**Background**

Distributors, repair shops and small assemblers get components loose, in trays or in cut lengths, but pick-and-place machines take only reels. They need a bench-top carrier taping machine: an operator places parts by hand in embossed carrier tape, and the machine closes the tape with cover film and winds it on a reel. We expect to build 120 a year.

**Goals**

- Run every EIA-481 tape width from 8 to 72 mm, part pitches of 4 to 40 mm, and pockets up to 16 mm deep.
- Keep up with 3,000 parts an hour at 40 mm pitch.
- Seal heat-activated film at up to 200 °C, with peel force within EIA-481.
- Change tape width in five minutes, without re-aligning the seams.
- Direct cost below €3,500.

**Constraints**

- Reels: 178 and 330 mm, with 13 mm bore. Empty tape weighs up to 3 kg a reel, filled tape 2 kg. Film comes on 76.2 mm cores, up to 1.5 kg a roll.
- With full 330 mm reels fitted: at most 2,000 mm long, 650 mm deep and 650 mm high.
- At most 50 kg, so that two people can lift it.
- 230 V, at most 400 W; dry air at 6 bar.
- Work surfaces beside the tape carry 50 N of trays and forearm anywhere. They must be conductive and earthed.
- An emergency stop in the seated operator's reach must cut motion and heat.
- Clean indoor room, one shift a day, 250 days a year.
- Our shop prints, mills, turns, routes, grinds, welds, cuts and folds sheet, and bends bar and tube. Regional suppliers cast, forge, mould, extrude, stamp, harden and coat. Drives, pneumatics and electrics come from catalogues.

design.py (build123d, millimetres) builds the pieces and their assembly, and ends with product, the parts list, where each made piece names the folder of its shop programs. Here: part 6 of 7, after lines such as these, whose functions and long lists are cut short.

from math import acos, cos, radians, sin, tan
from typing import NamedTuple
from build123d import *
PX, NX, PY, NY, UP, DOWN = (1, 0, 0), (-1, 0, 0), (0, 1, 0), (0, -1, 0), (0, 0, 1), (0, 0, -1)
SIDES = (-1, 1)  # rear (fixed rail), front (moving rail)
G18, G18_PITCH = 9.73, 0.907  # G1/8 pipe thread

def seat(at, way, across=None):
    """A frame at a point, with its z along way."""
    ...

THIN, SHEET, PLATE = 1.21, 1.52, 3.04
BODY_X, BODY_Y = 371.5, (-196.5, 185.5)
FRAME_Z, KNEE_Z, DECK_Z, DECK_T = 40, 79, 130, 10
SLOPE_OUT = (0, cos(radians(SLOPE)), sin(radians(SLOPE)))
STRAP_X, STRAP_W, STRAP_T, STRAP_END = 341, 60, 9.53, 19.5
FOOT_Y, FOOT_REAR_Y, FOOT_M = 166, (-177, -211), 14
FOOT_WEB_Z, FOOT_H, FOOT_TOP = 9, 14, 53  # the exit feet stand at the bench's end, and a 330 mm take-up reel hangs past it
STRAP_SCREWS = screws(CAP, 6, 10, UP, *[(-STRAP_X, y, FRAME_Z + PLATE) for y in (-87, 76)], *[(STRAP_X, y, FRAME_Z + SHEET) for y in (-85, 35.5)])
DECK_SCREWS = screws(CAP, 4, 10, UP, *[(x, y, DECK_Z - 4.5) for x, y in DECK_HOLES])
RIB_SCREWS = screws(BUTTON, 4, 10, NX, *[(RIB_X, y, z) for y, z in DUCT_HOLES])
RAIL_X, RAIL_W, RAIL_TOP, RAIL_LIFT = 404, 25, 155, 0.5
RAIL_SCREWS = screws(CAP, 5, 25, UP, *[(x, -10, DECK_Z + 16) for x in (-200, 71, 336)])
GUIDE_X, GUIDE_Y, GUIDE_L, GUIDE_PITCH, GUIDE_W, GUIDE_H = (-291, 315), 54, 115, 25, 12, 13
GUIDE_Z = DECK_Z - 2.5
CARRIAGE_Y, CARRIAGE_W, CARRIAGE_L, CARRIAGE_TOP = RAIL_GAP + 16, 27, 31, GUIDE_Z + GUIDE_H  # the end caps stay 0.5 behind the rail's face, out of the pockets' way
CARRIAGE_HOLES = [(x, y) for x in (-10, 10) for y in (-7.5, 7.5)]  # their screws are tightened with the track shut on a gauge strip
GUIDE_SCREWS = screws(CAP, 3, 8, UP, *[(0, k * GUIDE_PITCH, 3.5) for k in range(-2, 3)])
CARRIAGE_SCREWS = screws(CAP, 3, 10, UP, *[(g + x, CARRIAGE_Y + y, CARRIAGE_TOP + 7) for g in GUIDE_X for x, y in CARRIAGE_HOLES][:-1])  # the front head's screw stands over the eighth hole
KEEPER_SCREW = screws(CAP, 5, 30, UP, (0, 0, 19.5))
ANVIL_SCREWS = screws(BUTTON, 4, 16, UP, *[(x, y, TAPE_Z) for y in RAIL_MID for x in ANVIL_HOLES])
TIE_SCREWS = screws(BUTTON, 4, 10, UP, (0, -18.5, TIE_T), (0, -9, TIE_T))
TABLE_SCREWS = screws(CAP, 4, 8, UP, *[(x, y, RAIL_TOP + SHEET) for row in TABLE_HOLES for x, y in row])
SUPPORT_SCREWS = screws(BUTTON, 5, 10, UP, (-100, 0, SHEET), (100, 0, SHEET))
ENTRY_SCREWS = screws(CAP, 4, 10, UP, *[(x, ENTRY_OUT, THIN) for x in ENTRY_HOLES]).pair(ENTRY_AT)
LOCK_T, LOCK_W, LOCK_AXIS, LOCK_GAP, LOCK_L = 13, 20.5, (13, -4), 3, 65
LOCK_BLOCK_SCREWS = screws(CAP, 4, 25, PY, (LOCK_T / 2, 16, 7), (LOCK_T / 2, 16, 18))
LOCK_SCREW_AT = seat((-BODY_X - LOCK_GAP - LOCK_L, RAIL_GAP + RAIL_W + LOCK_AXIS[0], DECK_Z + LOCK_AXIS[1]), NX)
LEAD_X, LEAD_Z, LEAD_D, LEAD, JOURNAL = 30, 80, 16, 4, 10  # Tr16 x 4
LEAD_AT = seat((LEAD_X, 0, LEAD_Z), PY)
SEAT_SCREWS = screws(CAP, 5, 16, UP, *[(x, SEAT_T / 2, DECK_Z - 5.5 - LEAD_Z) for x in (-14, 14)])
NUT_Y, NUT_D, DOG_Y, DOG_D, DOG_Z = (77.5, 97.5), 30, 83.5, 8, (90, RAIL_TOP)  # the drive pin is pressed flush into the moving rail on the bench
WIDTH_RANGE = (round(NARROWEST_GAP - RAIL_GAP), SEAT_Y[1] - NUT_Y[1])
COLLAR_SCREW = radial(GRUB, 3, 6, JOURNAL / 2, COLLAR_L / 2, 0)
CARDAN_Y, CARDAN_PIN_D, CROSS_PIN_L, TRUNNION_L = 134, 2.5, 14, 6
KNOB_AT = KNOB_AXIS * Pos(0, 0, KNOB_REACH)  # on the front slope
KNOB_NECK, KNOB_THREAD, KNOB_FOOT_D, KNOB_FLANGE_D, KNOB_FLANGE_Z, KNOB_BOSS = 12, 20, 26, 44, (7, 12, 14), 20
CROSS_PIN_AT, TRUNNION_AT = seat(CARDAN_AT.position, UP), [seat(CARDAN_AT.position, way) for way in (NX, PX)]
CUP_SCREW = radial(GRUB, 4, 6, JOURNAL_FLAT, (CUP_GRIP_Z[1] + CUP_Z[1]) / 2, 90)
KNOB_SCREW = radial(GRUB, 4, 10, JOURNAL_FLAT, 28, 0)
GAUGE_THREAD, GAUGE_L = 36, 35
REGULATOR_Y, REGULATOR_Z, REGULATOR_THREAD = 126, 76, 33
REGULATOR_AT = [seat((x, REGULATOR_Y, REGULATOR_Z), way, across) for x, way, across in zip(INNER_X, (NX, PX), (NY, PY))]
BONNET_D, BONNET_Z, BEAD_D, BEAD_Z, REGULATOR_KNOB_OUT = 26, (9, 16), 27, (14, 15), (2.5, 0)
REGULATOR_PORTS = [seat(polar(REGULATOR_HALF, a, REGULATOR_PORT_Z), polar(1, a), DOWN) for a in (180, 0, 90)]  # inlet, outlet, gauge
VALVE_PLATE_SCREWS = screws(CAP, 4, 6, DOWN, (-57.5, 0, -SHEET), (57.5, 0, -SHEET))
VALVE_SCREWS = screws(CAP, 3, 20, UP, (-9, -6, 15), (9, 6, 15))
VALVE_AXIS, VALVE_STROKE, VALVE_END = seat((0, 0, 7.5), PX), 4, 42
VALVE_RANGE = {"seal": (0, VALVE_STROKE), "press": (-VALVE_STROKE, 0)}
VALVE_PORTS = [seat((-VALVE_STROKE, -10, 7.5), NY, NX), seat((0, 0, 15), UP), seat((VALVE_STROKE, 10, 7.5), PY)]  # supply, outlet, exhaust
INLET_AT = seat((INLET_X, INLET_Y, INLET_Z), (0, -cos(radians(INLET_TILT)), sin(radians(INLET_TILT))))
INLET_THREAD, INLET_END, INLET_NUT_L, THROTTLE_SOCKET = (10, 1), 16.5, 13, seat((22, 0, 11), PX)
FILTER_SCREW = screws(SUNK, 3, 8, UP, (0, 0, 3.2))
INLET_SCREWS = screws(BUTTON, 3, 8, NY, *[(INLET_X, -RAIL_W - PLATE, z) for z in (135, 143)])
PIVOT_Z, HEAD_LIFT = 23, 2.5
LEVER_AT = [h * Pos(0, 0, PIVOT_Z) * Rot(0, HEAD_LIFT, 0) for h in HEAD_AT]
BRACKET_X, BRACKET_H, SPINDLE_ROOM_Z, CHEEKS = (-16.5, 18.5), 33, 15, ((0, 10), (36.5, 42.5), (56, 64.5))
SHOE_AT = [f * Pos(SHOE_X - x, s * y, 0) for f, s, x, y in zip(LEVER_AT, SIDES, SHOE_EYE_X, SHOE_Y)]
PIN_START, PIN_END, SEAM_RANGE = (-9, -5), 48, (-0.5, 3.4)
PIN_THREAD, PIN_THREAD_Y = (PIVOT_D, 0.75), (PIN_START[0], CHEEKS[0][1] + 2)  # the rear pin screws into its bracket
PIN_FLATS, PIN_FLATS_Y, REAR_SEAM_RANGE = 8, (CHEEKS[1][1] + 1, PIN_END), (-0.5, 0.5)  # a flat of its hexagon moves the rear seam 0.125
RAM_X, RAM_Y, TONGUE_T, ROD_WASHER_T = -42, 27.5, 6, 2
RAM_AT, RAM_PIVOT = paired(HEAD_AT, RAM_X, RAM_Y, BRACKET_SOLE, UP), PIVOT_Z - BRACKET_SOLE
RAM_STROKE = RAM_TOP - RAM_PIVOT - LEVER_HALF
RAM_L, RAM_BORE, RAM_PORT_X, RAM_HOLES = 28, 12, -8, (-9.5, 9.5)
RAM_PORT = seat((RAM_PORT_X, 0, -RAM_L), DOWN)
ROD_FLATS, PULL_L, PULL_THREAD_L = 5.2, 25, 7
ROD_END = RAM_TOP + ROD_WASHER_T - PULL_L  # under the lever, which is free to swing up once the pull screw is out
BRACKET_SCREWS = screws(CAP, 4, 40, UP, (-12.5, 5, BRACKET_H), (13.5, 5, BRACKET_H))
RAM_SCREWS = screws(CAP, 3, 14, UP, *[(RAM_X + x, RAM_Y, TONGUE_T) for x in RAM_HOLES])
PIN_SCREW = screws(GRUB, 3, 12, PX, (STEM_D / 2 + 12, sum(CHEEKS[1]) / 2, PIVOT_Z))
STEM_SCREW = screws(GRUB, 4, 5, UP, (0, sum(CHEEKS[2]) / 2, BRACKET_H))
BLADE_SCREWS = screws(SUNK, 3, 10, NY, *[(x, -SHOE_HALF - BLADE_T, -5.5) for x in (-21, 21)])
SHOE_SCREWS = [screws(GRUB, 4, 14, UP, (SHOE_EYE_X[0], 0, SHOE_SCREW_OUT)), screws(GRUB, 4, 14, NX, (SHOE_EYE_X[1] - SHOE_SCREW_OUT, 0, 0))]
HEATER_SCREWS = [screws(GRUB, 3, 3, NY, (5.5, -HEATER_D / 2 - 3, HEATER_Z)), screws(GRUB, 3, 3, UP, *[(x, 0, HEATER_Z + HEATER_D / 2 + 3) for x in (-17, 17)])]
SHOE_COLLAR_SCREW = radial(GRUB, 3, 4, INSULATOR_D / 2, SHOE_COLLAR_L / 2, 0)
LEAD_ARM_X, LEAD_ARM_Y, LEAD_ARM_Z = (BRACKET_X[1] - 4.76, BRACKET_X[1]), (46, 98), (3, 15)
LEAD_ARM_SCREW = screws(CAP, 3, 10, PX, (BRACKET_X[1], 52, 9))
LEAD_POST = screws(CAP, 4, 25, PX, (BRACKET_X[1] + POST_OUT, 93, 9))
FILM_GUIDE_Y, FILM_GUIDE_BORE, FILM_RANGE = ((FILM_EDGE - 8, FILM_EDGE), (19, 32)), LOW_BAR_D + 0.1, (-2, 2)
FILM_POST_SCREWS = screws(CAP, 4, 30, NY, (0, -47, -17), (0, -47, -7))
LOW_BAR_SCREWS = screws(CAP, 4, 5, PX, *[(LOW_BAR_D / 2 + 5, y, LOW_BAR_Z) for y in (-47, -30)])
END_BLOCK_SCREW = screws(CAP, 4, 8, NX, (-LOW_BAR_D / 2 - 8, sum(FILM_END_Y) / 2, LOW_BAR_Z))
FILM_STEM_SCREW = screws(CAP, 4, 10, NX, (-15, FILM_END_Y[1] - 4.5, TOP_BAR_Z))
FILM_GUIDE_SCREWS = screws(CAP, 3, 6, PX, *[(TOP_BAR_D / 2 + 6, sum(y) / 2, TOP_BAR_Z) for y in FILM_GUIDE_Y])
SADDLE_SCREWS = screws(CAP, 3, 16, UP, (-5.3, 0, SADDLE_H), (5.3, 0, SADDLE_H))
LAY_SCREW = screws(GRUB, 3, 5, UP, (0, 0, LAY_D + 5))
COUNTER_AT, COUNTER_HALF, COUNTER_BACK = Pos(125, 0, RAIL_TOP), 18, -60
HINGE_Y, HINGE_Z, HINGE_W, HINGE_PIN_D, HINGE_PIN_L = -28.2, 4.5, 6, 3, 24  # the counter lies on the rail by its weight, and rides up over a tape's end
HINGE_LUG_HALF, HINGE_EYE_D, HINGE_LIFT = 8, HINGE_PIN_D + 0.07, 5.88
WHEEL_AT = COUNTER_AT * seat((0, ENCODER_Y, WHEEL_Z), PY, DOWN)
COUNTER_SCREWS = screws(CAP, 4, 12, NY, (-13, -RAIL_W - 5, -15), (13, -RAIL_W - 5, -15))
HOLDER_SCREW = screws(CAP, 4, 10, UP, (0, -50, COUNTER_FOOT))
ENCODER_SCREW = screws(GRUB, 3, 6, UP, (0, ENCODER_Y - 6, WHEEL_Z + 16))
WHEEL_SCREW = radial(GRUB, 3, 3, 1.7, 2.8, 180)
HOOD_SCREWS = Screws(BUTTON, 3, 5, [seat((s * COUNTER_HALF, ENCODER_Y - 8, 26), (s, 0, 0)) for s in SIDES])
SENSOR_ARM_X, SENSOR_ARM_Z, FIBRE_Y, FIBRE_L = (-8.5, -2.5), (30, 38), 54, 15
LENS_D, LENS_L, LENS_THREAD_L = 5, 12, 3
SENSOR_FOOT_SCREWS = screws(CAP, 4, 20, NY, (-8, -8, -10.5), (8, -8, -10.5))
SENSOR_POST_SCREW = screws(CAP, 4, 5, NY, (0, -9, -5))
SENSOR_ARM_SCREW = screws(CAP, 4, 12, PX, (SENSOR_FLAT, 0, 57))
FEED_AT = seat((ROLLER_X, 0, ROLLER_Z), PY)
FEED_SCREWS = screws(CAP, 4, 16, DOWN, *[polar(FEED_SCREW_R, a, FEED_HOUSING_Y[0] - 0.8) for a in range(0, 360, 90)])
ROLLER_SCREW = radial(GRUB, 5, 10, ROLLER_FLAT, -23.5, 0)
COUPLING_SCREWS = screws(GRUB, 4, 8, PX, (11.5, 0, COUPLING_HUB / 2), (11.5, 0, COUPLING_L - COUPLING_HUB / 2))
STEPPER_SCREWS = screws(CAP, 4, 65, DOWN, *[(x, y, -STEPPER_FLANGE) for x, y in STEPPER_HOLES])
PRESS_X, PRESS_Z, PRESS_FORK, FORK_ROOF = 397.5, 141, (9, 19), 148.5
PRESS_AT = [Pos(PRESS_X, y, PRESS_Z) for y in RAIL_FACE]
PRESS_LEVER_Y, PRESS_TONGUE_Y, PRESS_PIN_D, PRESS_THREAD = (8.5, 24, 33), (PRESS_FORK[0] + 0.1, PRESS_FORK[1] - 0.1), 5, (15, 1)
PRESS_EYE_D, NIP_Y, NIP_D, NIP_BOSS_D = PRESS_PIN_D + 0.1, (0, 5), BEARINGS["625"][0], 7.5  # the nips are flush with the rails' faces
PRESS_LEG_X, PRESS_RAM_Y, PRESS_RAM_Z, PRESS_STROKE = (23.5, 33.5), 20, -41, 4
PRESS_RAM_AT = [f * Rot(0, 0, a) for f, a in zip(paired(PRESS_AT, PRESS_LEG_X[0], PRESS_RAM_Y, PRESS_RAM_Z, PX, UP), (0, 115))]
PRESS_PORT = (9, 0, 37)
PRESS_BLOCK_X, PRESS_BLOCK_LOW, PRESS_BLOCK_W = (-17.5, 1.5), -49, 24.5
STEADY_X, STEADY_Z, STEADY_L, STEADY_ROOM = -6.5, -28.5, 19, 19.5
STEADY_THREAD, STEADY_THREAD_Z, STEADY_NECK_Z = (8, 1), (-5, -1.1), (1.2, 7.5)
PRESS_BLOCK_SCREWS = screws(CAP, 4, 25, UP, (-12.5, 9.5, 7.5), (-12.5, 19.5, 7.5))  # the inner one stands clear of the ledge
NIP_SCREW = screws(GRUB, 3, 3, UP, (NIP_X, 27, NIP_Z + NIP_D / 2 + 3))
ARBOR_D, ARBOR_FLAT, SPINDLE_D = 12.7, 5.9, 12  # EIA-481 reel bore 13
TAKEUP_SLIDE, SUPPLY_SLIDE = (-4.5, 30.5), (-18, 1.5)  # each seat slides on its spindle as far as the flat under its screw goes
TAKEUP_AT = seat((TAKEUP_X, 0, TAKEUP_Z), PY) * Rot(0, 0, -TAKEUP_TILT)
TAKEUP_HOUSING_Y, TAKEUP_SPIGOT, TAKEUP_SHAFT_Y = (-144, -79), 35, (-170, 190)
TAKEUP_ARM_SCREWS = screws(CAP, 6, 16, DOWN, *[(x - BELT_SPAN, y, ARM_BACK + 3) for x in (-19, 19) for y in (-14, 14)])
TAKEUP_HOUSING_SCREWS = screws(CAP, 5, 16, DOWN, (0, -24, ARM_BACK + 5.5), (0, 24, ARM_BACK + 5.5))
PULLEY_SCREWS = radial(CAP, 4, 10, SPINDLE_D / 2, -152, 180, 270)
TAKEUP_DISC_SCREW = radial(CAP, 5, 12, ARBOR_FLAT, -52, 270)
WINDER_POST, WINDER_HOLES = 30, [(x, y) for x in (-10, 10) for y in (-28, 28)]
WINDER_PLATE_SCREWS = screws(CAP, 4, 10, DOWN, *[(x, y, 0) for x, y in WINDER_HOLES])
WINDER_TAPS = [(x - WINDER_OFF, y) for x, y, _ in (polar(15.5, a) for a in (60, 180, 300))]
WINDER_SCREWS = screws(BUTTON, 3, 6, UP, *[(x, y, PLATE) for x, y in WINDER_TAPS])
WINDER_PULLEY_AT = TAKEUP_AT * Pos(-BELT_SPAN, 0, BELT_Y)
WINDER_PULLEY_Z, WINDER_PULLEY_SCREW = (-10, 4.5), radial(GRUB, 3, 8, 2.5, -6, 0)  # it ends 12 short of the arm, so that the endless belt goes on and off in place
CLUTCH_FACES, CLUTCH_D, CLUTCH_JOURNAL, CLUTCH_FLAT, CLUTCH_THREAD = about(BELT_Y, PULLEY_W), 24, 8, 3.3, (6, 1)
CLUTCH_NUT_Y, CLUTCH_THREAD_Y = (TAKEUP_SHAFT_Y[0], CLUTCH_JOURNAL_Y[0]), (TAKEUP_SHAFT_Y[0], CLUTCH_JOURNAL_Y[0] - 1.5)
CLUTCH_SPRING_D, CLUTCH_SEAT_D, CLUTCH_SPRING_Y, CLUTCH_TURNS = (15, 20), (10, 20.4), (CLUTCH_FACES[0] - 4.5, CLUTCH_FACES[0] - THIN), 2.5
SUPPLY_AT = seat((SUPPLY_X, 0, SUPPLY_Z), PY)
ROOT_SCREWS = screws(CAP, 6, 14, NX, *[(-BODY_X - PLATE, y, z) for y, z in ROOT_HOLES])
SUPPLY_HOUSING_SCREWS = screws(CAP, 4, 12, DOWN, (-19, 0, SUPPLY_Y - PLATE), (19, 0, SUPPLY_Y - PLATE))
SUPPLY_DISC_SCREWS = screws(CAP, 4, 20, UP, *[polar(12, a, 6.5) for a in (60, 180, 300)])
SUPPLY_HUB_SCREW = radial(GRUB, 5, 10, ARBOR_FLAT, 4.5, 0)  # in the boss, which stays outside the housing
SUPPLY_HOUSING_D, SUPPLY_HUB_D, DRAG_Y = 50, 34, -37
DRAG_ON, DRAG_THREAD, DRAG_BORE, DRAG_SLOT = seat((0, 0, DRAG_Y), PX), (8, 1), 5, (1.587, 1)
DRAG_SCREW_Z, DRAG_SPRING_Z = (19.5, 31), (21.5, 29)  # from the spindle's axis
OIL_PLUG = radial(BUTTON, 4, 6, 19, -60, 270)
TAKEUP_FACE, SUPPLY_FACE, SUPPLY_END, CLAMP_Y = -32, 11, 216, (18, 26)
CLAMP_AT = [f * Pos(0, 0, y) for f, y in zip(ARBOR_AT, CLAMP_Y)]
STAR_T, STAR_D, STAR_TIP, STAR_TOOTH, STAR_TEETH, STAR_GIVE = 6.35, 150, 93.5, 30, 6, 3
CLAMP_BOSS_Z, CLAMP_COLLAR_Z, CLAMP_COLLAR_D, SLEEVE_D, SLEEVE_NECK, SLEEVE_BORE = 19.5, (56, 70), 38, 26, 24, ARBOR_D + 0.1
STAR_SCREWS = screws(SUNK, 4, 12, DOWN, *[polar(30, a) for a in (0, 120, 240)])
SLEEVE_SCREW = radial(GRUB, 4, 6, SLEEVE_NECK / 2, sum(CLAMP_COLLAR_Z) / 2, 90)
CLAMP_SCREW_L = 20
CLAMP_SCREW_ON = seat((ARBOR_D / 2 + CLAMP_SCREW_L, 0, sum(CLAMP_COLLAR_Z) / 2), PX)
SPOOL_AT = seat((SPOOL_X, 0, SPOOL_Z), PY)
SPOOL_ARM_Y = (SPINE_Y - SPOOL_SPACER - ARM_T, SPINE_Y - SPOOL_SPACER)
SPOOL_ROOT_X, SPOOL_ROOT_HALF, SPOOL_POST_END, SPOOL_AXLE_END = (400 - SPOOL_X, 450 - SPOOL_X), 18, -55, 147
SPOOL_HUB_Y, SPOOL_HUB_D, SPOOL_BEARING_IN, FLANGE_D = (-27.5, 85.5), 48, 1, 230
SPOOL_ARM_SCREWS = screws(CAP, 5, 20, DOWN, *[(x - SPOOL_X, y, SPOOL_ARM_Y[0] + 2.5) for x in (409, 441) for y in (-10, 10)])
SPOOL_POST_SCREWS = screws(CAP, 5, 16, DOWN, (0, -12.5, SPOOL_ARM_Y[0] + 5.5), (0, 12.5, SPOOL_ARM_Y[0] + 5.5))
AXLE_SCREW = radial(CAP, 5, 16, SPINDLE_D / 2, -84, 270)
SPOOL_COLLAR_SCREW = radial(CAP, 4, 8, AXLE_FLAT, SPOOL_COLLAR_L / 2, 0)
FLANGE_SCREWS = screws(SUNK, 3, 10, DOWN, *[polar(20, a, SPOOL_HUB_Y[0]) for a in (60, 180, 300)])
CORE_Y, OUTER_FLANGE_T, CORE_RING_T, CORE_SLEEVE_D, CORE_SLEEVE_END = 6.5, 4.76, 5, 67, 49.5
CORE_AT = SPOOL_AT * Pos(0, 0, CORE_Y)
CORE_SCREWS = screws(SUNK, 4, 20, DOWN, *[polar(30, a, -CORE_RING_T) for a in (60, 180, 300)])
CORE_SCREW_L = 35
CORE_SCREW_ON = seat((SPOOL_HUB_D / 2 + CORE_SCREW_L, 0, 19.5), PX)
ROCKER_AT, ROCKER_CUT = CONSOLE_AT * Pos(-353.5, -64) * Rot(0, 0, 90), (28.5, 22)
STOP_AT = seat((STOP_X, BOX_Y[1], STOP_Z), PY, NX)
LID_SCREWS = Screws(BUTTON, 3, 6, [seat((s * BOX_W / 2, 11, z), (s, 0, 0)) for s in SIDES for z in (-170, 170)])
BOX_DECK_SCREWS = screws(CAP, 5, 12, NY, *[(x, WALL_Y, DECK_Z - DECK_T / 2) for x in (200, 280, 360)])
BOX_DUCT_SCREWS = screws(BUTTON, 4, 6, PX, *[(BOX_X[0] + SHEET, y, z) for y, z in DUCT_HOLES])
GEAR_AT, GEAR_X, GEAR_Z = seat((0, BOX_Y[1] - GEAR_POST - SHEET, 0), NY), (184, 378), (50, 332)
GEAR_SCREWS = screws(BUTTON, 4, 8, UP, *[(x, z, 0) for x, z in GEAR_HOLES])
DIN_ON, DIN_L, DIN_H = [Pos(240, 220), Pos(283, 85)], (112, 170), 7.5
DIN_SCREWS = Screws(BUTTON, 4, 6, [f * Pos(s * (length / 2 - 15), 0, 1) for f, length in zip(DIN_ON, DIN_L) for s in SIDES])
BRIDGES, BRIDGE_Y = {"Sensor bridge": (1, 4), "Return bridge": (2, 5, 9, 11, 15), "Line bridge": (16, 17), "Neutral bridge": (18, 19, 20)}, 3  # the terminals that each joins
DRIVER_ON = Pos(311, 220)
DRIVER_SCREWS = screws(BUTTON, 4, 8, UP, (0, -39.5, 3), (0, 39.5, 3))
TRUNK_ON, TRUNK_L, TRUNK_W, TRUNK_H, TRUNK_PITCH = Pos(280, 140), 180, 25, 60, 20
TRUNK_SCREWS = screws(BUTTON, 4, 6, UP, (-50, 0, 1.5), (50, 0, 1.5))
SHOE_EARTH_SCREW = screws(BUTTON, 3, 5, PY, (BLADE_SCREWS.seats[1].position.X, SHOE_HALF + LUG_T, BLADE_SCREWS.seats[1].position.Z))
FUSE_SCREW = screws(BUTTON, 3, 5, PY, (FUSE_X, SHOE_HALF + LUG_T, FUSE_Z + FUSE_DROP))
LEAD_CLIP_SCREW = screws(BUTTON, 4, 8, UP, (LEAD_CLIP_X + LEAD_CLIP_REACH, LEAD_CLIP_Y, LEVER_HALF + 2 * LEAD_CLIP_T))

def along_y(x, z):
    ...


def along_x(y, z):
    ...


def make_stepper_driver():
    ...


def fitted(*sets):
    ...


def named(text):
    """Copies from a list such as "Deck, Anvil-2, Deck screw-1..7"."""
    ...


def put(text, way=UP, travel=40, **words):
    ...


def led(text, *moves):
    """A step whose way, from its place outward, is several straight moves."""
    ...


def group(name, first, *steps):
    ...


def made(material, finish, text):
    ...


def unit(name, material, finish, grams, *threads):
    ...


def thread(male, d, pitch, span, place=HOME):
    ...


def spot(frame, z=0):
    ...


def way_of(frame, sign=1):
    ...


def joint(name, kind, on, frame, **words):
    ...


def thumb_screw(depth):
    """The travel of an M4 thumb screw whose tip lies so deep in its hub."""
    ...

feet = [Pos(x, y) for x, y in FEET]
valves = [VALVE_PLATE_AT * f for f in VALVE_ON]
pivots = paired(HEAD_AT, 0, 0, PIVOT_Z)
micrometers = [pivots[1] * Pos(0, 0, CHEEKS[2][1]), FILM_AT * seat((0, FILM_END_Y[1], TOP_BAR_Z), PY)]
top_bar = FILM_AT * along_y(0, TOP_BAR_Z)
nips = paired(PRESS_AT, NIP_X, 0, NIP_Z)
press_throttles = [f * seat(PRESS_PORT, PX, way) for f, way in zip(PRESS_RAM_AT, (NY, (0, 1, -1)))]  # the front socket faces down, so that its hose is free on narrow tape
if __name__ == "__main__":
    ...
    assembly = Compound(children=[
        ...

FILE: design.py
        GEAR_AT * DRIVER_ON * make_stepper_driver(),  # Stepper driver
        *fitted(DRIVER_SCREWS.on(GEAR_AT * DRIVER_ON)),  # Driver screw
    ])

    paint, anodised = "#9d9d9d paint", "#a6a6a6 anodised aluminium"
    pieces = {
        **made("steel DC01", paint, "Front apron, Rear apron, Rib, Entry end plate, Exit end plate, Duct, Duct end, Box base, Box cover, Box front, Console cheek, Lid, Short border, Long border, "
               "Supply arm back, Supply leg back"),
        **made("mild steel S235", paint, "Entry strap, Exit strap, Supply arm, Supply leg, Supply rim, Supply root"),
        **made("galvanised steel DX51D", "zinc steel", "Gear plate"),
        **made("stainless steel 304", "stainless steel", "Rear table, Front table, Table support, Rear entry guide, Front entry guide, Tie strap, Inlet strap, Counter hood, Clutch washer"),
        **made("stainless steel 303", "stainless steel", "Keeper, Anvil barrel, Screw collar, Cardan cup, Knob shaft, Rear head pin, Head pin, Low film bar, Top film bar, Lay rod, Lay rod cap, Pinwheel, Steady pin, Nip axle, Feed shaft, "
               "Spool collar, Shoe collar, Lock block, Clutch hub, Drag screw"),
        **made("stainless steel 17-4PH", "stainless steel", "Takeup spindle, Supply spindle, Spool axle, Sensor post"),  # bar sold in condition H1150: a hand may lean on their ends
        **made("aluminium 6061-T6", anodised, "Deck, Fixed rail, Moving rail, Valve plate, Screw seat, Knob housing, Knob, Rear head bracket, Front head bracket, Rear head lever, Front head lever, "
               "Film post, Film end block, Rear film guide, Front film guide, Rod saddle, Counter bracket, Counter foot, Counter holder, Sensor foot, Sensor arm, Rear press block, Front press block, "
               "Rear press lever, Front press lever, Feed housing, Stepper mount, Roller core, Spine, Takeup arm, Takeup housing, Takeup disc, Winder pulley, Clamp boss, Clamp sleeve, Clamp collar, "
               "Supply housing, Supply hub, Supply boss, Spool arm, Spool post, Spool hub, Core ring, Core sleeve"),
        **made("aluminium 5052-H32", anodised, "Lead arm, Winder plate, Star disc, Supply disc, Spool spacer, Inner flange, Outer flange"),
        **made("tool steel O1", "ground steel", "Anvil, Rear blade, Front blade"),
        **made("spring steel", "steel", "Seam spring, Lift spring, Bar spring, Clamp spring, Spool spring, Drag spring"),
        **made("acetal (POM)", "light grey plastic", "Brake washer, Takeup pulley, Drag pad"),
        **made("PTFE slideway liner", "grey plastic", "Slide strip"),
        **made("steel C45", "blackened steel", "Lead screw"),
        **made("bronze CuSn12", "nickel", "Lead nut, Cardan block, Rod washer"),
        **made("brass C360", "nickel", "Rear heater block, Front heater block, Clutch nut"),
        **made("PPS-GF40", "#b5ad9c plastic", "Rear insulator, Front insulator"),  # stays stiff to 260 C
        **made("rubber PU", "light grey rubber", "Roller tyre"),
        **{name: {"bought": f"{s.kind} M{s.d}x{s.length}"} for name, s in {
            "Rib screw": RIB_SCREWS, "Strap screw": STRAP_SCREWS, "Deck screw": DECK_SCREWS, "Valve plate screw": VALVE_PLATE_SCREWS, "Valve screw": VALVE_SCREWS, "Inlet screw": INLET_SCREWS,
            "Rail screw": RAIL_SCREWS, "Guide screw": GUIDE_SCREWS, "Carriage screw": CARRIAGE_SCREWS, "Keeper screw": KEEPER_SCREW, "Anvil screw": ANVIL_SCREWS, "Tie screw": TIE_SCREWS,
            "Table screw": TABLE_SCREWS, "Support screw": SUPPORT_SCREWS, "Entry screw": ENTRY_SCREWS, "Lock block screw": LOCK_BLOCK_SCREWS, "Seat screw": SEAT_SCREWS, "Collar screw": COLLAR_SCREW, "Cup screw": CUP_SCREW,
            "Knob screw": KNOB_SCREW, "Bracket screw": BRACKET_SCREWS, "Pin screw": PIN_SCREW, "Shoe collar screw": SHOE_COLLAR_SCREW, "Shoe screw": SHOE_SCREWS[0], "Heater screw": HEATER_SCREWS[0],
            "Blade screw": BLADE_SCREWS, "Cylinder screw": RAM_SCREWS, "Lead arm screw": LEAD_ARM_SCREW, "Lead post": LEAD_POST, "Stem screw": STEM_SCREW, "Film post screw": FILM_POST_SCREWS,
            "Film guide screw": FILM_GUIDE_SCREWS, "Low bar screw": LOW_BAR_SCREWS, "End block screw": END_BLOCK_SCREW, "Film stem screw": FILM_STEM_SCREW, "Saddle screw": SADDLE_SCREWS, "Lay screw": LAY_SCREW,
            "Counter screw": COUNTER_SCREWS, "Holder screw": HOLDER_SCREW, "Encoder screw": ENCODER_SCREW, "Pinwheel screw": WHEEL_SCREW, "Hood screw": HOOD_SCREWS,
            "Sensor foot screw": SENSOR_FOOT_SCREWS, "Sensor post screw": SENSOR_POST_SCREW, "Sensor arm screw": SENSOR_ARM_SCREW, "Press block screw": PRESS_BLOCK_SCREWS, "Nip screw": NIP_SCREW,
            "Feed housing screw": FEED_SCREWS, "Roller screw": ROLLER_SCREW, "Coupling screw": COUPLING_SCREWS, "Stepper screw": STEPPER_SCREWS, "Takeup arm screw": TAKEUP_ARM_SCREWS, "Takeup housing screw": TAKEUP_HOUSING_SCREWS,
            "Takeup disc screw": TAKEUP_DISC_SCREW, "Pulley screw": PULLEY_SCREWS, "Winder plate screw": WINDER_PLATE_SCREWS, "Winder screw": WINDER_SCREWS, "Winder pulley screw": WINDER_PULLEY_SCREW,
            "Star screw": STAR_SCREWS, "Sleeve screw": SLEEVE_SCREW, "Root screw": ROOT_SCREWS, "Supply housing screw": SUPPLY_HOUSING_SCREWS, "Oil plug": OIL_PLUG, "Supply hub screw": SUPPLY_HUB_SCREW,
            "Supply disc screw": SUPPLY_DISC_SCREWS, "Spool arm screw": SPOOL_ARM_SCREWS, "Spool post screw": SPOOL_POST_SCREWS, "Axle screw": AXLE_SCREW,
            "Spool collar screw": SPOOL_COLLAR_SCREW, "Flange screw": FLANGE_SCREWS, "Core screw": CORE_SCREWS, "Box deck screw": BOX_DECK_SCREWS, "Box duct screw": BOX_DUCT_SCREWS,
            "Lid screw": LID_SCREWS, "Gear plate screw": GEAR_SCREWS, "Device rail screw": DIN_SCREWS, "Trunking screw": TRUNK_SCREWS, "Shoe earth screw": SHOE_EARTH_SCREW, "Driver screw": DRIVER_SCREWS,
            "Filter screw": FILTER_SCREW, "Fuse screw": FUSE_SCREW, "Lead clip screw": LEAD_CLIP_SCREW}.items()},
        **{name: {"bought": size} for name, size in {
            "Foot nut": "ISO4035 M14", "Deck nut": "CLINCH M4", "Gear plate nut": "CLINCH M4", "Lid nut": "CLINCH M3", "Gear post": "STANDOFF M4x10", "Spine stud": "STUD M5x16",
            "Spine nut": "ISO4032 M5", "Root nut": "ISO4032 M6", "Lead post nut": "ISO4032 M4", "Fibre nut": "ISO4032 M3", "Earth stud": "STUD M4x12", "Earth nut": "ISO10511 M4",
            "Feed washer": "ISO7089 M4", "Shoe pin": "ISO2338 4x24", "Press pin": "ISO2338 5x20", "Rail dowel": "ISO2338 5x12", "Counter pin": "ISO2338 3x24"}.items()},
        **{name: unit(f"hardened dowel pin {d} m6 x {length:g}, steel, ISO 8734", "bearing steel", "ground steel", grams) for name, d, length, grams in (
            ("Drive pin", DOG_D, DOG_Z[1] - DOG_Z[0], 23.6), ("Cross pin", CARDAN_PIN_D, CROSS_PIN_L, 0.53), ("Trunnion pin", CARDAN_PIN_D, TRUNNION_L, 0.22))},
        **{f"{name} {ring} ring": {"bought": f"BEARING {size}"} for name, size in (("Nip", "625"), ("Feed", "6902"), ("Reel", "6001"), ("Spool", "6901")) for ring in ("inner", "outer")},
        "Foot pad": unit(foot := "levelling foot M14 x 40, base 60, rubber", "rubber", "#8a8a8a rubber", 35),

        "Foot stem": unit(foot, "steel", "zinc steel", 50, thread(True, FOOT_M, 2, (FOOT_H + 5, FOOT_TOP))),
        "Gauge case": unit(gauge := "panel pressure gauge 42, 0 to 10 bar, 4 mm push-in elbow", "steel", "chrome", 55, thread(True, GAUGE_THREAD, 1, (-17, 0))),
        "Gauge dial": unit(gauge, "aluminium", "light grey paint", 2),
        "Gauge needle": unit(gauge, "aluminium", "black paint", 0.2),
        "Gauge window": unit(gauge, "acrylic", "clear", 1.3),
        "Gauge ring": unit(gauge, "steel", "zinc steel", 12, thread(False, GAUGE_THREAD, 1, (0, 4))),
        "Regulator": unit(regulator := "panel air regulator G1/8, 0.5 to 7 bar, relieving", "aluminium", "aluminium", 140, thread(True, REGULATOR_THREAD, 1.5, (0, BONNET_Z[0])),
                          *[thread(False, G18, G18_PITCH, (0, -8), p) for p in REGULATOR_PORTS]),
        "Regulator knob": unit(regulator, "pom", "light grey plastic", 14),
        "Regulator ring": unit(regulator, "pom", "light grey plastic", 3, thread(False, REGULATOR_THREAD, 1.5, (0, 5.5))),
        "Air tee": unit("push-in run tee G1/8, 4 mm tube, 10 bar", "brass", "nickel", 15, thread(True, G18, G18_PITCH, (0, -6))),
        "Air elbow": unit("push-in elbow G1/8, 4 mm tube, 10 bar", "brass", "nickel", 12, thread(True, G18, G18_PITCH, (0, -6))),
        "Solenoid valve": unit(valve := "miniature solenoid valve 3/2, M5, spring return, closed at rest, 24 V DC 2.5 W", "aluminium", "aluminium", 52, *[thread(False, 5, 0.8, (0, -4), p) for p in VALVE_PORTS]),
        "Valve spool": unit(valve, "stainless steel 430", "ground steel", 3),
        "Valve elbow": unit("push-in elbow M5, 4 mm tube, 10 bar", "brass", "nickel", 5, thread(True, 5, 0.8, (0, -3.5))),
        "Valve tee": unit("push-in branch tee M5, 4 mm tube, 10 bar", "brass", "nickel", 8, thread(True, 5, 0.8, (0, -3.5))),
        "Silencer": unit("sintered exhaust silencer M5", "sintered stainless steel", "stainless steel", 2, thread(True, 5, 0.8, (0, -3.5))),
        "Grommet": unit("rubber grommet for a 14 mm hole, 14 x 10, 1.5 mm panel", "rubber", "black rubber", 0.8),
        "Hood grommet": unit("rubber grommet for a 6.4 mm hole, 6.4 x 4, 1.2 mm panel", "rubber", "black rubber", 0.25),
        "Tie mount": unit("self-adhesive cable tie mount 19 x 19", "pa66", "light grey plastic", 0.8),
        "Air inlet": unit(union := "bulkhead push-in union, 6 mm tube to M5, body M10 x 1 with round nut, 10 bar", "brass", "nickel", 26,
                          thread(True, *INLET_THREAD, (0, INLET_END)), thread(False, 5, 0.8, (INLET_END, INLET_END - 5))),
        "Inlet nut": unit(union, "aluminium", "aluminium", 8.5, thread(False, *INLET_THREAD, (0, INLET_NUT_L))),
        "Air filter": unit(air_filter := "in-line air filter 13 x 54 with clip, 5 micron, push-in ends for 4 mm tube, 80 l/min, 10 bar", "pc", "light grey plastic", 6),
        "Filter clip": unit(air_filter, "pom", "light grey plastic", 1),
        "Throttle": unit("elbow flow control valve M5 with gasket, 4 mm tube, 10 bar", "brass", "nickel", 8, thread(True, 5, 0.8, (0, -3.5))),
        "Guide rail": unit(guide := "profile rail and carriage miniature 12, carriage 31 long, rail 115 long, 2.5 kN", "bearing steel", "ground steel", 75),
        "Guide carriage": unit(guide, "bearing steel", "ground steel", 34, *[thread(False, 3, 0.5, (GUIDE_H, GUIDE_H - 3.5), Pos(*h)) for h in CARRIAGE_HOLES]),
        "Tie pin": unit("shoulder screw 5 x 2, M4", "stainless steel 303", "stainless steel", 3, thread(True, 4, 0.7, (0, -8))),
        "Lock screw": unit("shouldered thumb screw M6 x 65, head 20", "stainless steel 303", "stainless steel", 38, thread(True, 6, 1, (0, -LOCK_L))),
        "Clamp screw": unit("knurled thumb screw M4 x 20, head 16", "stainless steel 303", "stainless steel", 9, thread(True, 4, 0.7, (0, -CLAMP_SCREW_L))),
        "Flange thumb screw": unit("knurled thumb screw M4 x 35, head 16", "stainless steel 303", "stainless steel", 11, thread(True, 4, 0.7, (0, -CORE_SCREW_L))),
        "Screw bush": unit("sintered bronze bush 10 x 14 x 10", "sintered bronze", "bronze", 5),
        "Lever bush": unit("sintered bronze bush 8 x 12 x 12", "sintered bronze", "bronze", 5),
        "Housing nut": unit("slotted round nut M20 x 1, 32 x 6", "steel", "steel", 19, thread(False, KNOB_THREAD, 1, (0, 6))),
        "Heater": unit("cartridge heater 6.5 x 40, 230 V 100 W, glass fibre leads", "stainless steel 304", "stainless steel", 7),
        "Thermocouple": unit("screw-in thermocouple K, M4, 400 C", "stainless steel 304", "stainless steel", 1.8, thread(True, 4, 0.7, (0, -5))),
        "Thermal fuse": unit("thermal fuse 257 C, 250 V 10 A, in a ceramic sleeve 5 x 25, glass fibre leads", "ceramic Al2O3", "white ceramic", 1.8),
        "Fuse clip": unit("one-sided fixing clip 5 mm, 7 wide, M3, stainless", "stainless steel 304", "stainless steel", 0.9),
        "Lead clip": unit("nylon P-clip 5 mm, 10 wide, M4, black", "pa6", "black plastic", 0.6),
        "Post sleeve": unit("silicone sleeve 4 x 5, 12 long", "silicone", "grey rubber", 0.1),
        "Seal cylinder": unit(ram := "block air cylinder, bore 12, stroke 4, hexagon rod, single-acting, pulling, 7 bar", "aluminium", "aluminium", 26,
                              *[thread(False, 3, 0.5, (0, -7), Pos(x, 0)) for x in RAM_HOLES], thread(False, 5, 0.8, (0, -4), RAM_PORT)),
        "Seal rod": unit(ram, "stainless steel 303", "ground steel", 8, thread(False, 3, 0.5, (ROD_END, ROD_END - PULL_THREAD_L - 1))),
        "Pull screw": unit("shoulder screw 4 x 25, M3", "stainless steel 303", "stainless steel", 3.7, thread(True, 3, 0.5, (0, -PULL_THREAD_L))),
        "Press cylinder": unit(pin := "pin air cylinder, bore 10, stroke 5, spring return, 7 bar", "brass", "nickel", 45, thread(True, 15, 1, (0, 24)), thread(False, 5, 0.8, (0, -4), seat(PRESS_PORT, PX))),
        "Press rod": unit(pin, "stainless steel 303", "ground steel", 9),
        "Press nut": unit(pin, "brass", "nickel", 6, thread(False, 15, 1, (0, 5))),
        "Micrometer sleeve": unit(micrometer := "micrometer head 0 to 6.5 mm, stem 10", "steel", "chrome", 14, thread(False, 5, 0.5, (15, 30))),
        "Micrometer spindle": unit(micrometer, "steel", "chrome", 22, thread(True, 5, 0.5, (8, 33))),
        "Encoder": unit(encoder := "miniature shaft encoder 20 mm, 220 pulses, 24 V", "aluminium", "black paint", 12),
        "Encoder shaft": unit(encoder, "stainless steel 303", "ground steel", 2),
        "Fibre head": unit("coaxial diffuse fibre optic sensor head M3, twin 1.3 mm fibres", "brass", "nickel", 1.5, thread(True, 3, 0.5, (0, -FIBRE_L))),
        "Fibre lens": unit("focusing lens for an M3 fibre head, spot 0.5 at 15 mm", "aluminium", "black anodised aluminium", 0.6, thread(False, 3, 0.5, (LENS_THREAD_L, 0))),
        "Feed circlip": unit("shaft circlip DIN 471 15 x 1", "spring steel", "blackened steel", 0.7),
        "Reel circlip": unit("shaft circlip DIN 471 12 x 1", "spring steel", "blackened steel", 0.5),
        "Coupling": unit("beam coupling 25 x 30, 8 to 8, 2 N m", "aluminium", "aluminium", 32, *[thread(False, 4, 0.7, (1, -7.5), s) for s in COUPLING_SCREWS.seats]),
        "Winder post": unit("hexagon standoff M4 x 30, male-female, steel", "steel", "zinc steel", 10, thread(True, 4, 0.7, (0, -6)), thread(False, 4, 0.7, (WINDER_POST, WINDER_POST - 10))),
        "Stepper motor": unit(stepper := "stepper motor NEMA 23, 56 long, D shaft 8, 1.2 N m, 2.8 A", "laminated steel", "black paint", 690),
        "Stepper shaft": unit(stepper, "stainless steel 303", "ground steel", 10),
        "Winder motor": unit(winder := "brushed spur gear motor, 37 round, 24 V 0.3 A, 35 rpm, 0.7 N m", "steel", "zinc steel", 163, *[thread(False, 3, 0.5, (0, -3.5), Pos(*h)) for h in WINDER_TAPS]),
        "Winder shaft": unit(winder, "steel", "steel", 7),
        "Clutch spring": unit("crest-to-crest wave spring 20 x 15, free length 6.3, 9.7 N/mm", "spring steel", "steel", 0.7),
        "Belt": unit("round drive belt 3 mm, endless, 590 long", "rubber PU", "grey rubber", 5),
        "Touch screen": unit(screen := "touch panel 5.4 inch wide, cut-out 143 x 63, 24 V 5 W", "abs", "dark grey plastic", 260),
        "Screen clamp": unit(screen, "abs", "grey plastic", 10),
        "Temperature controller": unit(pid := "panel temperature controller 48 x 48, 230 V, 12 V output for SSR, alarm relay as cut-out", "abs", "dark grey plastic", 117),
        "Controller clamp": unit(pid, "abs", "grey plastic", 6),
        "Mains switch": unit(switch := "rocker switch 33 x 27, cut-out 28.5 x 22, 2-pole, 16 A, 230 V", "pa66", "black plastic", 11),
        "Mains rocker": unit(switch, "pc", "dark grey plastic", 4),
        "Mains inlet": unit("IEC appliance inlet C14, snap-in, with 3.15 A fuse", "pa6", "black plastic", 17),
        "Pedal socket": unit(socket := "circular panel socket 12 mm, 2 pins with leads, 5 A", "brass", "nickel", 6, thread(True, 12, 1, (0, -8))),
        "Socket nut": unit(socket, "brass", "nickel", 1, thread(False, 12, 1, (0, 2))),
        "Stop button body": unit(stop := "emergency stop, mushroom 30 for a 22.3 hole, three breaking contacts, 230 V 3 A", "pa6", "black plastic", 14, thread(True, 22, 1.5, (-13, -0.5))),
        "Stop button head": unit(stop, "pa6", "red plastic", 9),
        "Stop button ring": unit(stop, "pa6", "grey plastic", 4, thread(False, 22, 1.5, (0, 6))),
        "Stop button contacts": unit(stop, "pa6", "grey plastic", 28),
        "Top device rail": unit(f"top-hat rail 35 x 7.5, {DIN_L[0]} long", "steel", "zinc steel", 38),
        "Low device rail": unit(f"top-hat rail 35 x 7.5, {DIN_L[1]} long", "steel", "zinc steel", 58),
        "Rail stop": unit("snap-on end stop for 35 mm rail, 5 wide", "pa66", "grey plastic", 4),
        "Breaker": unit("circuit breaker 1-pole and neutral C3 230 V", "PA6-GF30 V0", "light grey plastic", 110),
        "Power supply": unit("rail power supply 230 V to 24 V 4 A 96 W", "PA6-GF30 V0", "light grey plastic", 420),
        "Controller": unit("slim PLC with pulse output, 8 in, 6 transistor out, RS-485, protected sensor supply, 24 V 4 W", "pc v0", "light grey plastic", 110),
        "Terminal": unit("rail terminal 2.5 mm2 24 A, push-in", "PA6-GF30 V0", "light grey plastic", 7.3),
        "Earth terminal": unit("rail earth terminal 2.5 mm2, push-in, bonded to the rail", "PA6-GF30 V0", "green plastic", 10),
        **{name: unit(f"plug-in terminal bridge, pitch 5.2, {ways[-1] - ways[0] + 1}-way, insulated, 24 A", "pa66", "red plastic", 0.6 * (ways[-1] - ways[0] + 1)) for name, ways in BRIDGES.items()},
        "Fibre amplifier": unit("fibre optic amplifier for rail, 24 V, PNP", "pc", "black plastic", 25),
        "Heater relay": unit("rail solid state relay 6.2 wide, 2 A 240 V AC, control 12 V DC", "PA6-GF30 V0", "white plastic", 32),
        "Winder relay": unit("rail relay 6.2 wide, 6 A, coil 24 V DC", "PA6-GF30 V0", "white plastic", 32),
        "Trunking": unit(trunking := f"slotted wiring duct {TRUNK_W} x {TRUNK_H} with cover, {TRUNK_L} long", "pvc", "grey plastic", 38),
        "Trunking cover": unit(trunking, "pvc", "grey plastic", 10),
        "Gland": unit(gland := "nylon dome gland M12 x 1.5 with locknut, for 3 to 6.5 mm", "pa6", "light grey plastic", 3.5, thread(True, 12, 1.5, (0, -8))),
        "Gland nut": unit(gland, "pa6", "light grey plastic", 0.8, thread(False, 12, 1.5, (0, 5))),
        "Stepper driver": unit("microstep driver 24 V 3 A, step and direction", "aluminium", "black paint", 110),
    }
    pieces["Knob housing"]["threads"] = [thread(True, KNOB_THREAD, 1, (-KNOB_NECK, -SHEET))]
    pieces["Entry strap"]["threads"], pieces["Exit strap"]["threads"] = ([thread(False, FOOT_M, 2, (FRAME_Z - STRAP_T, FRAME_Z), f) for f in pair] for pair in (feet[:2], feet[2:]))
    pieces["Lead arm"]["threads"] = [thread(False, 4, 0.7, (LEAD_ARM_X[0] - LEAD_ARM_X[1], 0), Pos(LEAD_POST.seats[0].position.Y, 0))]
    for name, s in zip(("Rear press lever", "Front press lever"), SIDES):
        pieces[name]["threads"] = [thread(False, *PRESS_THREAD, PRESS_LEG_X, along_x(s * PRESS_RAM_Y, PRESS_RAM_Z))]
    pieces["Takeup spindle"]["threads"] = [thread(True, *CLUTCH_THREAD, CLUTCH_THREAD_Y)]
    pieces["Clutch nut"]["threads"] = [thread(False, *CLUTCH_THREAD, CLUTCH_NUT_Y)]
    pieces["Rear head pin"]["threads"] = [thread(True, *PIN_THREAD, PIN_THREAD_Y)]
    pieces["Rear head bracket"]["threads"] = [thread(False, *PIN_THREAD, CHEEKS[0], seat((0, 0, PIVOT_Z), NY))]
    pieces["Drag screw"]["threads"] = [thread(True, *DRAG_THREAD, DRAG_SCREW_Z)]
    pieces["Supply housing"]["threads"] = [thread(False, *DRAG_THREAD, ((SUPPLY_HUB_D + 1) / 2, SUPPLY_HOUSING_D / 2), DRAG_ON)]
    pieces["Steady pin"]["threads"] = [thread(True, *STEADY_THREAD, STEADY_THREAD_Z)]
    pieces["Front press block"]["threads"] = [thread(False, *STEADY_THREAD, (STEADY_ROOM, PRESS_BLOCK_W), along_y(STEADY_X, STEADY_Z))]

    sides = ((1, "Rear", NY), (2, "Front", PY))  # copy number, name, outward
    reels = ((1, "takeup"), (2, "supply"))
    heater_screws, head_pins = {1: "Heater screw-1", 2: "Heater screw-2..3"}, {1: "Rear head pin", 2: "Head pin"}
    bodies = {
        "frame": ["Front apron-1"],
        "width": named("Moving rail, Guide carriage-1..2, Carriage screw-1..7, Keeper, Keeper screw, Anvil-2, Anvil barrel-2, Anvil screw-3..4, Tie pin, Front table, Earth stud-8, Earth nut-8, Table screw-3..4, "
                       "Front entry guide, Entry screw-3..4, Lock block, Lock block screw-1..2, Lead nut, Drive pin, Front head bracket, Bracket screw-3..4, Seam spring-2, Seal cylinder-2, "
                       "Cylinder screw-3..4, Lift spring-2, Throttle-3, Lead arm-2, Lead arm screw-2, Lead post-2, Lead post nut-2, Post sleeve-2, Micrometer sleeve-1, Stem screw, Rod saddle-2, "
                       "Saddle screw-3..4, Front press block, Press block screw-3..4, Steady pin, Press pin-2"),
        "width lock": named("Lock screw"),
        "width screw": named("Lead screw, Screw collar, Collar screw, Cross pin"),
        "cardan": named("Cardan block"),
        "width knob": named("Knob, Knob shaft, Knob screw, Cardan cup, Trunnion pin-1..2, Cup screw"),
        "seam micrometer": named("Micrometer spindle-1"),
        "seam": named("Head pin"),
        "rear seam": named("Rear head pin"),
        "film micrometer": named("Micrometer spindle-2"),
        "film guides": named("Top film bar, Rear film guide, Front film guide, Film guide screw-1..2"),
        "counter lift": named("Counter holder, Encoder, Encoder screw, Counter hood, Hood screw-1..2, Hood grommet"),
        "counter": named("Pinwheel, Encoder shaft, Pinwheel screw"),
        "feed": named("Feed shaft, Feed inner ring-1..2, Feed circlip, Roller core, Roller tyre, Roller screw, Coupling, Coupling screw-1..2, Stepper shaft"),
        "winder": named("Winder shaft, Winder pulley, Winder pulley screw"),
        "takeup": named("Takeup spindle, Reel inner ring-1..2, Reel circlip-1, Clutch hub, Pulley screw-1..2, Takeup pulley, Clutch washer, Clutch spring"),
        "tension": named("Clutch nut"),
        "takeup seat": named("Takeup disc, Takeup disc screw"),
        "supply": named("Supply spindle, Reel inner ring-3..4, Reel circlip-2..3"),
        "supply seat": named("Supply hub, Supply hub screw, Supply disc, Supply boss, Supply disc screw-1..3"),
        "spool axle": named("Spool axle, Spool collar-1..2, Spool collar screw-1..2, Brake washer-1..2, Spool spring, Spool inner ring-1..2"),
        "spool": named("Spool hub, Spool outer ring-1..2, Inner flange, Flange screw-1..3"),
        "spool flange": named("Core sleeve, Outer flange, Core ring, Core screw-1..3"),
        "spool lock": named("Flange thumb screw"),
        "mains": named("Mains rocker"),
        "stop": named("Stop button head"),
        "seal valve": named("Valve spool-1"),
        "press valve": named("Valve spool-2"),
    }
    for n, side, _ in sides:
        two = f"{2 * n - 1}..{2 * n}"
        bodies[f"{side.lower()} head"] = named(f"{side} head lever, Lever bush-{n}, {side} insulator, Shoe pin-{n}, Shoe collar-{n}, Shoe collar screw-{n}, {side} heater block, Shoe screw-{n}, "
                                               f"Heater-{n}, {heater_screws[n]}, Shoe earth screw-{n}, Thermocouple-{n}, {side} blade, Blade screw-{two}, "
                                               f"Thermal fuse-{n}, Fuse clip-{n}, Fuse screw-{n}, Lead clip-{n}, Lead clip screw-{n}")
        bodies[f"{side.lower()} seal"] = named(f"Seal rod-{n}, Rod washer-{n}, Pull screw-{n}")
        bodies[f"{side.lower()} lever"] = named(f"{side} press lever, Nip axle-{n}, Nip screw-{n}, Nip inner ring-{n}, Press cylinder-{n}, Press nut-{n}, Throttle-{n + 3}")
        bodies[f"{side.lower()} press"] = named(f"Press rod-{n}")
        bodies[f"{side.lower()} nip"] = named(f"Nip outer ring-{n}")
    for n, reel in reels:
        bodies[f"{reel} clamp"] = named(f"Clamp sleeve-{n}, Clamp collar-{n}, Sleeve screw-{n}, Clamp spring-{n}")
        bodies[f"{reel} star"] = named(f"Clamp boss-{n}, Star disc-{n}, Star screw-{3 * n - 2}..{3 * n}")
        bodies[f"{reel} lock"] = named(f"Clamp screw-{n}")

    carriers = ("frame", "width")
    head_axes, head_swings = [seat(spot(f, RAM_Y), NY) for f in pivots], {1: "rear head.turn", 2: "front head"}
    clamp_in = (TAKEUP_FACE - CLAMP_Y[0], SUPPLY_FACE - CLAMP_Y[1])
    clamp_out = (TAKEUP_SHAFT_Y[1] - CLAMP_Y[0], SUPPLY_END - CLAMP_Y[1])
    flange_in = SPOOL_HUB_Y[0] + PLATE + CORE_RING_T - CORE_Y
    joints = [
        joint("width screw", "hinge", "frame", LEAD_AT, range=[-360 * w / LEAD for w in WIDTH_RANGE[::-1]]),
        joint("cardan", "hinge", "width screw", CROSS_PIN_AT),
        joint("width knob", "hinge", "frame", KNOB_AT),
        joint("width", "slide", "frame", seat((0, CARRIAGE_Y, GUIDE_Z + 5), PY), range=WIDTH_RANGE),
        joint("width lock", "screw", "width", LOCK_SCREW_AT, pitch=1, range=[-360 * LOCK_GAP, 360 * (RAIL_X - BODY_X - LOCK_GAP)], comes_out=True),
        joint("feed", "hinge", "frame", FEED_AT),
        joint("seam micrometer", "screw", "width", micrometers[0], pitch=0.5, range=[720 * s for s in SEAM_RANGE]),  # the 4 mm that are used of its 6.5
        joint("seam", "slide", "width", pivots[1], range=SEAM_RANGE),
        joint("rear seam", "screw", "frame", pivots[0], pitch=PIN_THREAD[1], range=[360 * s / PIN_THREAD[1] for s in REAR_SEAM_RANGE], holds_by=named("Pin screw, Rear head pin")),
        joint("rear head", "turn-slide", "frame", head_axes[0], range={"slide": REAR_SEAM_RANGE, "turn": [0, HEAD_LIFT]}),
        joint("front head", "hinge", "seam", head_axes[1], range=[0, HEAD_LIFT]),
        joint("film micrometer", "screw", "frame", micrometers[1], pitch=0.5, range=[720 * s for s in FILM_RANGE]),  # the 4 mm that are used of its 6.5
        joint("film guides", "slide", "frame", top_bar, range=FILM_RANGE),
        joint("counter lift", "hinge", "frame", COUNTER_AT * along_x(HINGE_Y, HINGE_Z), range=[0, HINGE_LIFT], holds_by="load"),
        joint("counter", "hinge", "counter lift", WHEEL_AT),
        joint("winder", "hinge", "frame", WINDER_PULLEY_AT),
        joint("takeup", "hinge", "frame", TAKEUP_AT),
        joint("tension", "screw", "takeup", seat(spot(TAKEUP_AT, CLUTCH_SPRING_Y[0]), NY), pitch=CLUTCH_THREAD[1], range=[0, 360 * CLUTCH_TURNS], holds_by=named("Clutch spring, Clutch nut")),
        joint("supply", "hinge", "frame", SUPPLY_AT, holds_by=named("Drag pad, Supply hub")),
        joint("takeup seat", "slide", "takeup", TAKEUP_AT * Pos(0, 0, TAKEUP_FACE), range=TAKEUP_SLIDE, holds_by=named("Takeup disc screw, Takeup spindle")),
        joint("supply seat", "slide", "supply", SUPPLY_AT, range=SUPPLY_SLIDE, holds_by=named("Supply hub screw, Supply spindle")),
        joint("spool axle", "slide", "frame", SPOOL_AT * Pos(0, 0, SPOOL_POST_END), range=[0, SPOOL_POST_END - SPOOL_ARM_Y[1]], comes_out=True, holds_by=named("Axle screw, Spool axle")),
        joint("spool", "hinge", "spool axle", SPOOL_AT, holds_by=named("Brake washer-2, Spool hub")),
        joint("spool flange", "slide", "spool", CORE_AT, range=[flange_in, 150], comes_out=True, after={"spool lock": 360}, holds_by=named("Flange thumb screw, Spool hub")),
        joint("spool lock", "screw", "spool flange", CORE_AT * CORE_SCREW_ON, **thumb_screw((CORE_SLEEVE_D - SPOOL_HUB_D) / 2)),
        joint("mains", "hinge", "frame", ROCKER_AT * along_y(0, 0), range=[0, 16], holds_by=named("Mains rocker, Mains switch")),
        joint("stop", "slide", "frame", STOP_AT, range=[-5, 0], holds_by=named("Stop button head, Stop button body")),
        *[joint(f"{work} valve", "slide", "frame", f * VALVE_AXIS * Rot(180, 0, 0), range=VALVE_RANGE[work]) for work, f in zip(VALVE_RANGE, valves)],
    ]
    for k, side in enumerate(("rear", "front")):
        joints += [
            joint(f"{side} seal", "slide", carriers[k], RAM_AT[k] * Rot(180, 0, 0), range=[0, RAM_STROKE]),
            joint(f"{side} lever", "hinge", carriers[k], PRESS_AT[k] * seat((0, SIDES[k] * sum(PRESS_FORK) / 2, 0), PY), range=[0, 6]),
            joint(f"{side} press", "slide", f"{side} lever", PRESS_RAM_AT[k], range=[0, PRESS_STROKE]),
            joint(f"{side} nip", "hinge", f"{side} lever", seat(spot(nips[k], sum(NIP_Y) / 2), PY)),
        ]
    for k, (n, reel) in enumerate(reels):
        joints += [
            joint(f"{reel} clamp", "slide", reel, CLAMP_AT[k], range=[clamp_in[k], clamp_out[k]], comes_out=True, after={f"{reel} lock": 360}, holds_by=[f"Clamp screw-{n}", f"{reel.title()} spindle-1"]),
            joint(f"{reel} star", "slide", f"{reel} clamp", CLAMP_AT[k], range=[0, STAR_GIVE], holds_by="load"),  # until the reel meets the sleeve's head
            joint(f"{reel} lock", "screw", f"{reel} clamp", CLAMP_AT[k] * CLAMP_SCREW_ON, **thumb_screw((CLAMP_COLLAR_D - ARBOR_D) / 2)),
        ]

    def head_steps(n, side, out):
        k, two, inward = n - 1, f"{2 * n - 1}..{2 * n}", [-v for v in out]
        up, end = way_of(LEVER_AT[k]), way_of(LEVER_AT[k] * along_x(0, 0))
        return [
            group(f"{side} shoe", f"{side} heater block", put(f"Heater-{n}", end, 60), set_screw(heater_screws[n], HEATER_SCREWS[k], SHOE_AT[k], 30), put(f"Shoe earth screw-{n}", out),
                  put(f"Thermal fuse-{n}", out), put(f"Fuse clip-{n}", out), put(f"Fuse screw-{n}", out), put(f"Thermocouple-{n}", end), put(f"{side} insulator", out),
                  set_screw(f"Shoe screw-{n}", SHOE_SCREWS[k], SHOE_AT[k], 35), put(f"{side} blade", inward), put(f"Blade screw-{two}", inward)),
            group(f"{side} lever", f"{side} head lever", put(f"Lever bush-{n}", out), put(f"Shoe pin-{n}", inward), put(f"@{side} shoe", inward, 60), put(f"Shoe collar-{n}", out),
                  put(f"Shoe collar screw-{n}", up), put(f"Lead clip-{n}", up), put(f"Lead clip screw-{n}", up), put(f"Seam spring-{n}", inward)),
            group(f"{side} head", f"{side} head bracket", put(f"Seal cylinder-{n}, Seal rod-{n}", DOWN, 60), put(f"Cylinder screw-{two}"), put(f"Throttle-{n + 1}", DOWN), put(f"Lift spring-{n}", UP, 60),
                  put(f"@{side} lever", UP, 70), put(head_pins[n], out, 90), put(f"Rod washer-{n}"), put(f"Pull screw-{n}"), put(f"Lead arm-{n}", PX), put(f"Lead arm screw-{n}", PX),
                  put(f"Lead post nut-{n}", PX), put(f"Post sleeve-{n}", PX), put(f"Lead post-{n}", PX),
                  *([put("Micrometer sleeve-1, Micrometer spindle-1", out), put("Stem screw")] if k else [put("Pin screw", PX)])),
            put(f"@{side} head", UP, 100), put(f"Bracket screw-{two}", UP, 60)]

    def press_steps(n, side, out):
        inward = [-v for v in out]
        return [
            group(f"{side} nip", f"Nip axle-{n}", put(f"Nip inner ring-{n}, Nip outer ring-{n}", inward)),
            group(f"{side} press", f"{side} press lever", put(f"@{side} nip", inward), put(f"Nip screw-{n}"), put(f"Press nut-{n}", PX),
                  put(f"Press cylinder-{n}, Press rod-{n}", PX, 60), put(f"Throttle-{n + 3}", way_of(press_throttles[n - 1]))),
            put(f"@{side} press", PX), put(f"Press pin-{n}", out, 30)]

    def clamp_steps(n, reel):
        frame = CLAMP_AT[n - 1]
        return [
            group(f"{reel} clamp", f"Clamp boss-{n}", put(f"Star disc-{n}", NY), put(f"Star screw-{3 * n - 2}..{3 * n}", NY), put(f"Clamp sleeve-{n}", NY, 90), put(f"Clamp spring-{n}", PY, 70),
                  put(f"Clamp collar-{n}", PY), put(f"Sleeve screw-{n}", way_of(frame * SLEEVE_SCREW.seats[0]))),
            put(f"@{reel} clamp", PY, 210), put(f"Clamp screw-{n}", way_of(frame * CLAMP_SCREW_ON))]

    def set_screw(name, s, frame, travel=20):
        return put(name, way_of(frame * s.seats[0]), travel)

    slope_in, inlet_way, arm_way = [-v for v in SLOPE_OUT], way_of(INLET_AT), way_of(TAKEUP_AT * along_x(0, 0))
    past_studs = (0, -82, 0), (-15, 0, 0), (0, -120, 0)
    order = [
        {"put": ["Front apron-1"]}, put("Rib", PX, 300), put("Rear apron", NY), put("Entry end plate", NX, 60), put("Exit end plate", PX, 60), put("Earth stud-4", PX), put("Earth nut-4", NX),
        put("Earth stud-5", PY), put("Earth nut-5", NY), put("Earth stud-6", NY), put("Earth nut-6", PY), put("Deck nut-1..5", DOWN, 20),
        group("duct", "Duct", put("Duct end-1", NX), put("Duct end-2", PX), put("Deck nut-6..7", DOWN, 20)), put("@duct", NY, 120), led("Rib screw-1..2", (-20, 0, 0), (0, 80, 0), (0, 0, 120)),
        put("Entry strap, Exit strap", DOWN, 20), put("Strap screw-1..4"),
        *[put(f"Foot pad-{n}, Foot stem-{n}", DOWN) for n in (1, 2, 4)], *[led(f"Foot nut-{n}", (0, 0, 15), (0, inward, 0), (0, 0, 120)) for n, inward in ((1, 120), (2, -120), (4, -100))],
        group("supply arm", "Supply arm", put("Supply leg"), put("Supply rim", NY), put("Supply arm back", NY), put("Supply leg back", NY), put("Supply root", PX)),
        put("@supply arm", NX), put("Root screw-1..4", NX), led("Root nut-1..4", (80, 0, 0), (0, 60, 0), (0, 0, 120)),
        *[step for n, (way, inward, fittings) in enumerate(((NX, PX, "Air elbow-1..3"), (PX, NX, "Air tee, Air elbow-4..5")), 1) for step in (
            group(f"regulator {n}", f"Regulator-{n}, Regulator knob-{n}", *[put(name, way_of(REGULATOR_AT[n - 1] * port)) for name, port in zip(named(fittings), REGULATOR_PORTS)]),
            led(f"@regulator {n}", (37 * inward[0], 0, 0), (0, -80, 0), (0, 0, 100)), put(f"Regulator ring-{n}", way))],
        *[step for n in (1, 2) for step in (put(f"Gauge case-{n}, Gauge dial-{n}, Gauge needle-{n}, Gauge window-{n}", SLOPE_OUT, 50), led(f"Gauge ring-{n}", way_of(KNOB_AT, -33), (0, -20, 0), (40, 0, 0), (0, -60, 0), (0, 0, 100)))],
        group("valves", "Valve plate", *[put(f"Solenoid valve-{n}, Valve spool-{n}", NX) for n in (1, 2)], put("Valve screw-1..4", NX), put("Valve elbow-1..2", DOWN), put("Valve tee-1..2", NX), put("Silencer-1..2")),
        put("@valves", UP, 80), put("Valve plate screw-1..2", PX), put("Grommet-1..3", PX, 10), led("Tie mount-1..5", (0, 0, 5), (0, -80, 0), (0, 0, 100)), led("Tie mount-6..7", (0, 0, 5), (-40, 0, 0), (0, 0, 100)),
        put("Filter clip", UP, 100), put("Filter screw", UP, 100), put("Air filter", UP, 100),
